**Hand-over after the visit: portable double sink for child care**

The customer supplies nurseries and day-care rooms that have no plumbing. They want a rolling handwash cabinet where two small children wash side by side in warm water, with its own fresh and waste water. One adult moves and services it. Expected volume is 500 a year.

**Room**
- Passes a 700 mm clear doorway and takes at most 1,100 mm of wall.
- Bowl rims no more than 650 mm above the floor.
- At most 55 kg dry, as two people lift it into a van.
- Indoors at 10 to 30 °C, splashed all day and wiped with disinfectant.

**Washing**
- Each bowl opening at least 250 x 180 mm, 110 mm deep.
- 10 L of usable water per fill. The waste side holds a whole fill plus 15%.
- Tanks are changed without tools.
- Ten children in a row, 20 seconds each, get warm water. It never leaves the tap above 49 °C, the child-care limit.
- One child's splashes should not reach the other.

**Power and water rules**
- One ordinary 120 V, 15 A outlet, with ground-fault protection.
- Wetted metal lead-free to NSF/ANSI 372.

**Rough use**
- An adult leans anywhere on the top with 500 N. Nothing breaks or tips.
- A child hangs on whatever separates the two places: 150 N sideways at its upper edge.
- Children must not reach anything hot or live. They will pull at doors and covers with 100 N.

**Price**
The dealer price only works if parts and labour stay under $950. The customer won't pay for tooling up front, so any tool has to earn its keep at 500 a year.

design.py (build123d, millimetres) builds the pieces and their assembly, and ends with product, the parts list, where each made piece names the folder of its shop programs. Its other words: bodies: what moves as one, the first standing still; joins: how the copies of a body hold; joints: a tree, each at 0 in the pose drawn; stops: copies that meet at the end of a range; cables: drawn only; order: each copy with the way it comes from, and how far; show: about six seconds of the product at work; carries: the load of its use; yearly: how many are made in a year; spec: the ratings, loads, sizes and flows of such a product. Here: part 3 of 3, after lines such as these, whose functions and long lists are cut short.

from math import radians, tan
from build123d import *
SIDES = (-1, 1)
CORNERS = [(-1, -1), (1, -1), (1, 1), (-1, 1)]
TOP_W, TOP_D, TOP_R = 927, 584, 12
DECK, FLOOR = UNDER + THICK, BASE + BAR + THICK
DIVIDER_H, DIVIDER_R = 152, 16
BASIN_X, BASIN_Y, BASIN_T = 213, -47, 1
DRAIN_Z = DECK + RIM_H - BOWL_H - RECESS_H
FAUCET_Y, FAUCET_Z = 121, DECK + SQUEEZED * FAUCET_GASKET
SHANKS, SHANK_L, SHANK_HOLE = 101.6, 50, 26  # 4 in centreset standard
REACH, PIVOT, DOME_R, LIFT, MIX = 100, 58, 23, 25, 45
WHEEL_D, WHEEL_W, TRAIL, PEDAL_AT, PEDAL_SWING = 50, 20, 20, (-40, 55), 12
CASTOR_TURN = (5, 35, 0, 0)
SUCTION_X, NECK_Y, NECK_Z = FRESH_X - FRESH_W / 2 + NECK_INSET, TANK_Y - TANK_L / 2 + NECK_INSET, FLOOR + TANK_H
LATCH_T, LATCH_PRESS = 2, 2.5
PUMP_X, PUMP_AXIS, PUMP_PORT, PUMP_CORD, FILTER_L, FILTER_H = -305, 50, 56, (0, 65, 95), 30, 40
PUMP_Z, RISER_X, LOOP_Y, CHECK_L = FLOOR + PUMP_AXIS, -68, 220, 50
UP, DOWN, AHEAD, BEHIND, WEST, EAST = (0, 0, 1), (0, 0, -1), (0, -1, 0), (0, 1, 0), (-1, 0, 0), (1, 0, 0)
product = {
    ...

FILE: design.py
    "carries": [{"on": ["Countertop-1"], "newtons": 500}, {"on": ["Floor-1"], "newtons": 320}],

    "spec": {"size": [TOP_W, None, None], "volts": 120, "watts": 1500, "hot": {"Heater-1": 60, "Tempering valve-1": 60},
             "loads": [{"on": "Divider-1", "newtons": 150, "way": EAST, "at": [0, 0, DECK + DIVIDER_H]}], "flows": [
        {"of": "water", "bar": 0, "in": [SUCTION_X, NECK_Y, FLOOR + 16], "out": [PUMP_X - PUMP_PORT + 5, FAUCET_Y, PUMP_Z], "bore": 6},
        *[{"of": "water", "bar": 3, "in": [PUMP_X + PUMP_PORT - 5, FAUCET_Y, PUMP_Z], "out": [s * BASIN_X + x * SHANKS / 2, FAUCET_Y, DECK - 10], "bore": 6} for s, x in CORNERS],
        *[{"of": "water", "bar": 0, "in": [s * BASIN_X, BASIN_Y, DRAIN_Z - 12], "out": [0, NECK_Y, NECK_Z + 12], "bore": 15} for s in SIDES]]},
    "show": [{"move": {"swivel 2": -CASTOR_TURN[1], "wheel 1": 60, "wheel 2": 60}, "seconds": 0.4}, {"move": {"brake 1": PEDAL_SWING, "brake 2": PEDAL_SWING}, "seconds": 0.4}, {"move": {"left flow": LIFT, "right flow": LIFT}, "seconds": 0.7},
             {"move": {"left mix": -MIX, "right mix": MIX}, "seconds": 0.7}, {"move": {"left mix": 0, "right mix": 0, "left flow": 0, "right flow": 0}, "seconds": 0.7},
             {"move": {"lock": 90}, "seconds": 0.4}, {"move": {"right door": 115}, "seconds": 0.9}, {"move": {"left door": 115}, "seconds": 0.9},
             {"move": {"fresh latch": LATCH_PRESS, "waste latch": LATCH_PRESS}, "seconds": 0.3}, {"move": {"fresh tank": 110, "waste tank": 110}, "seconds": 1}],
}
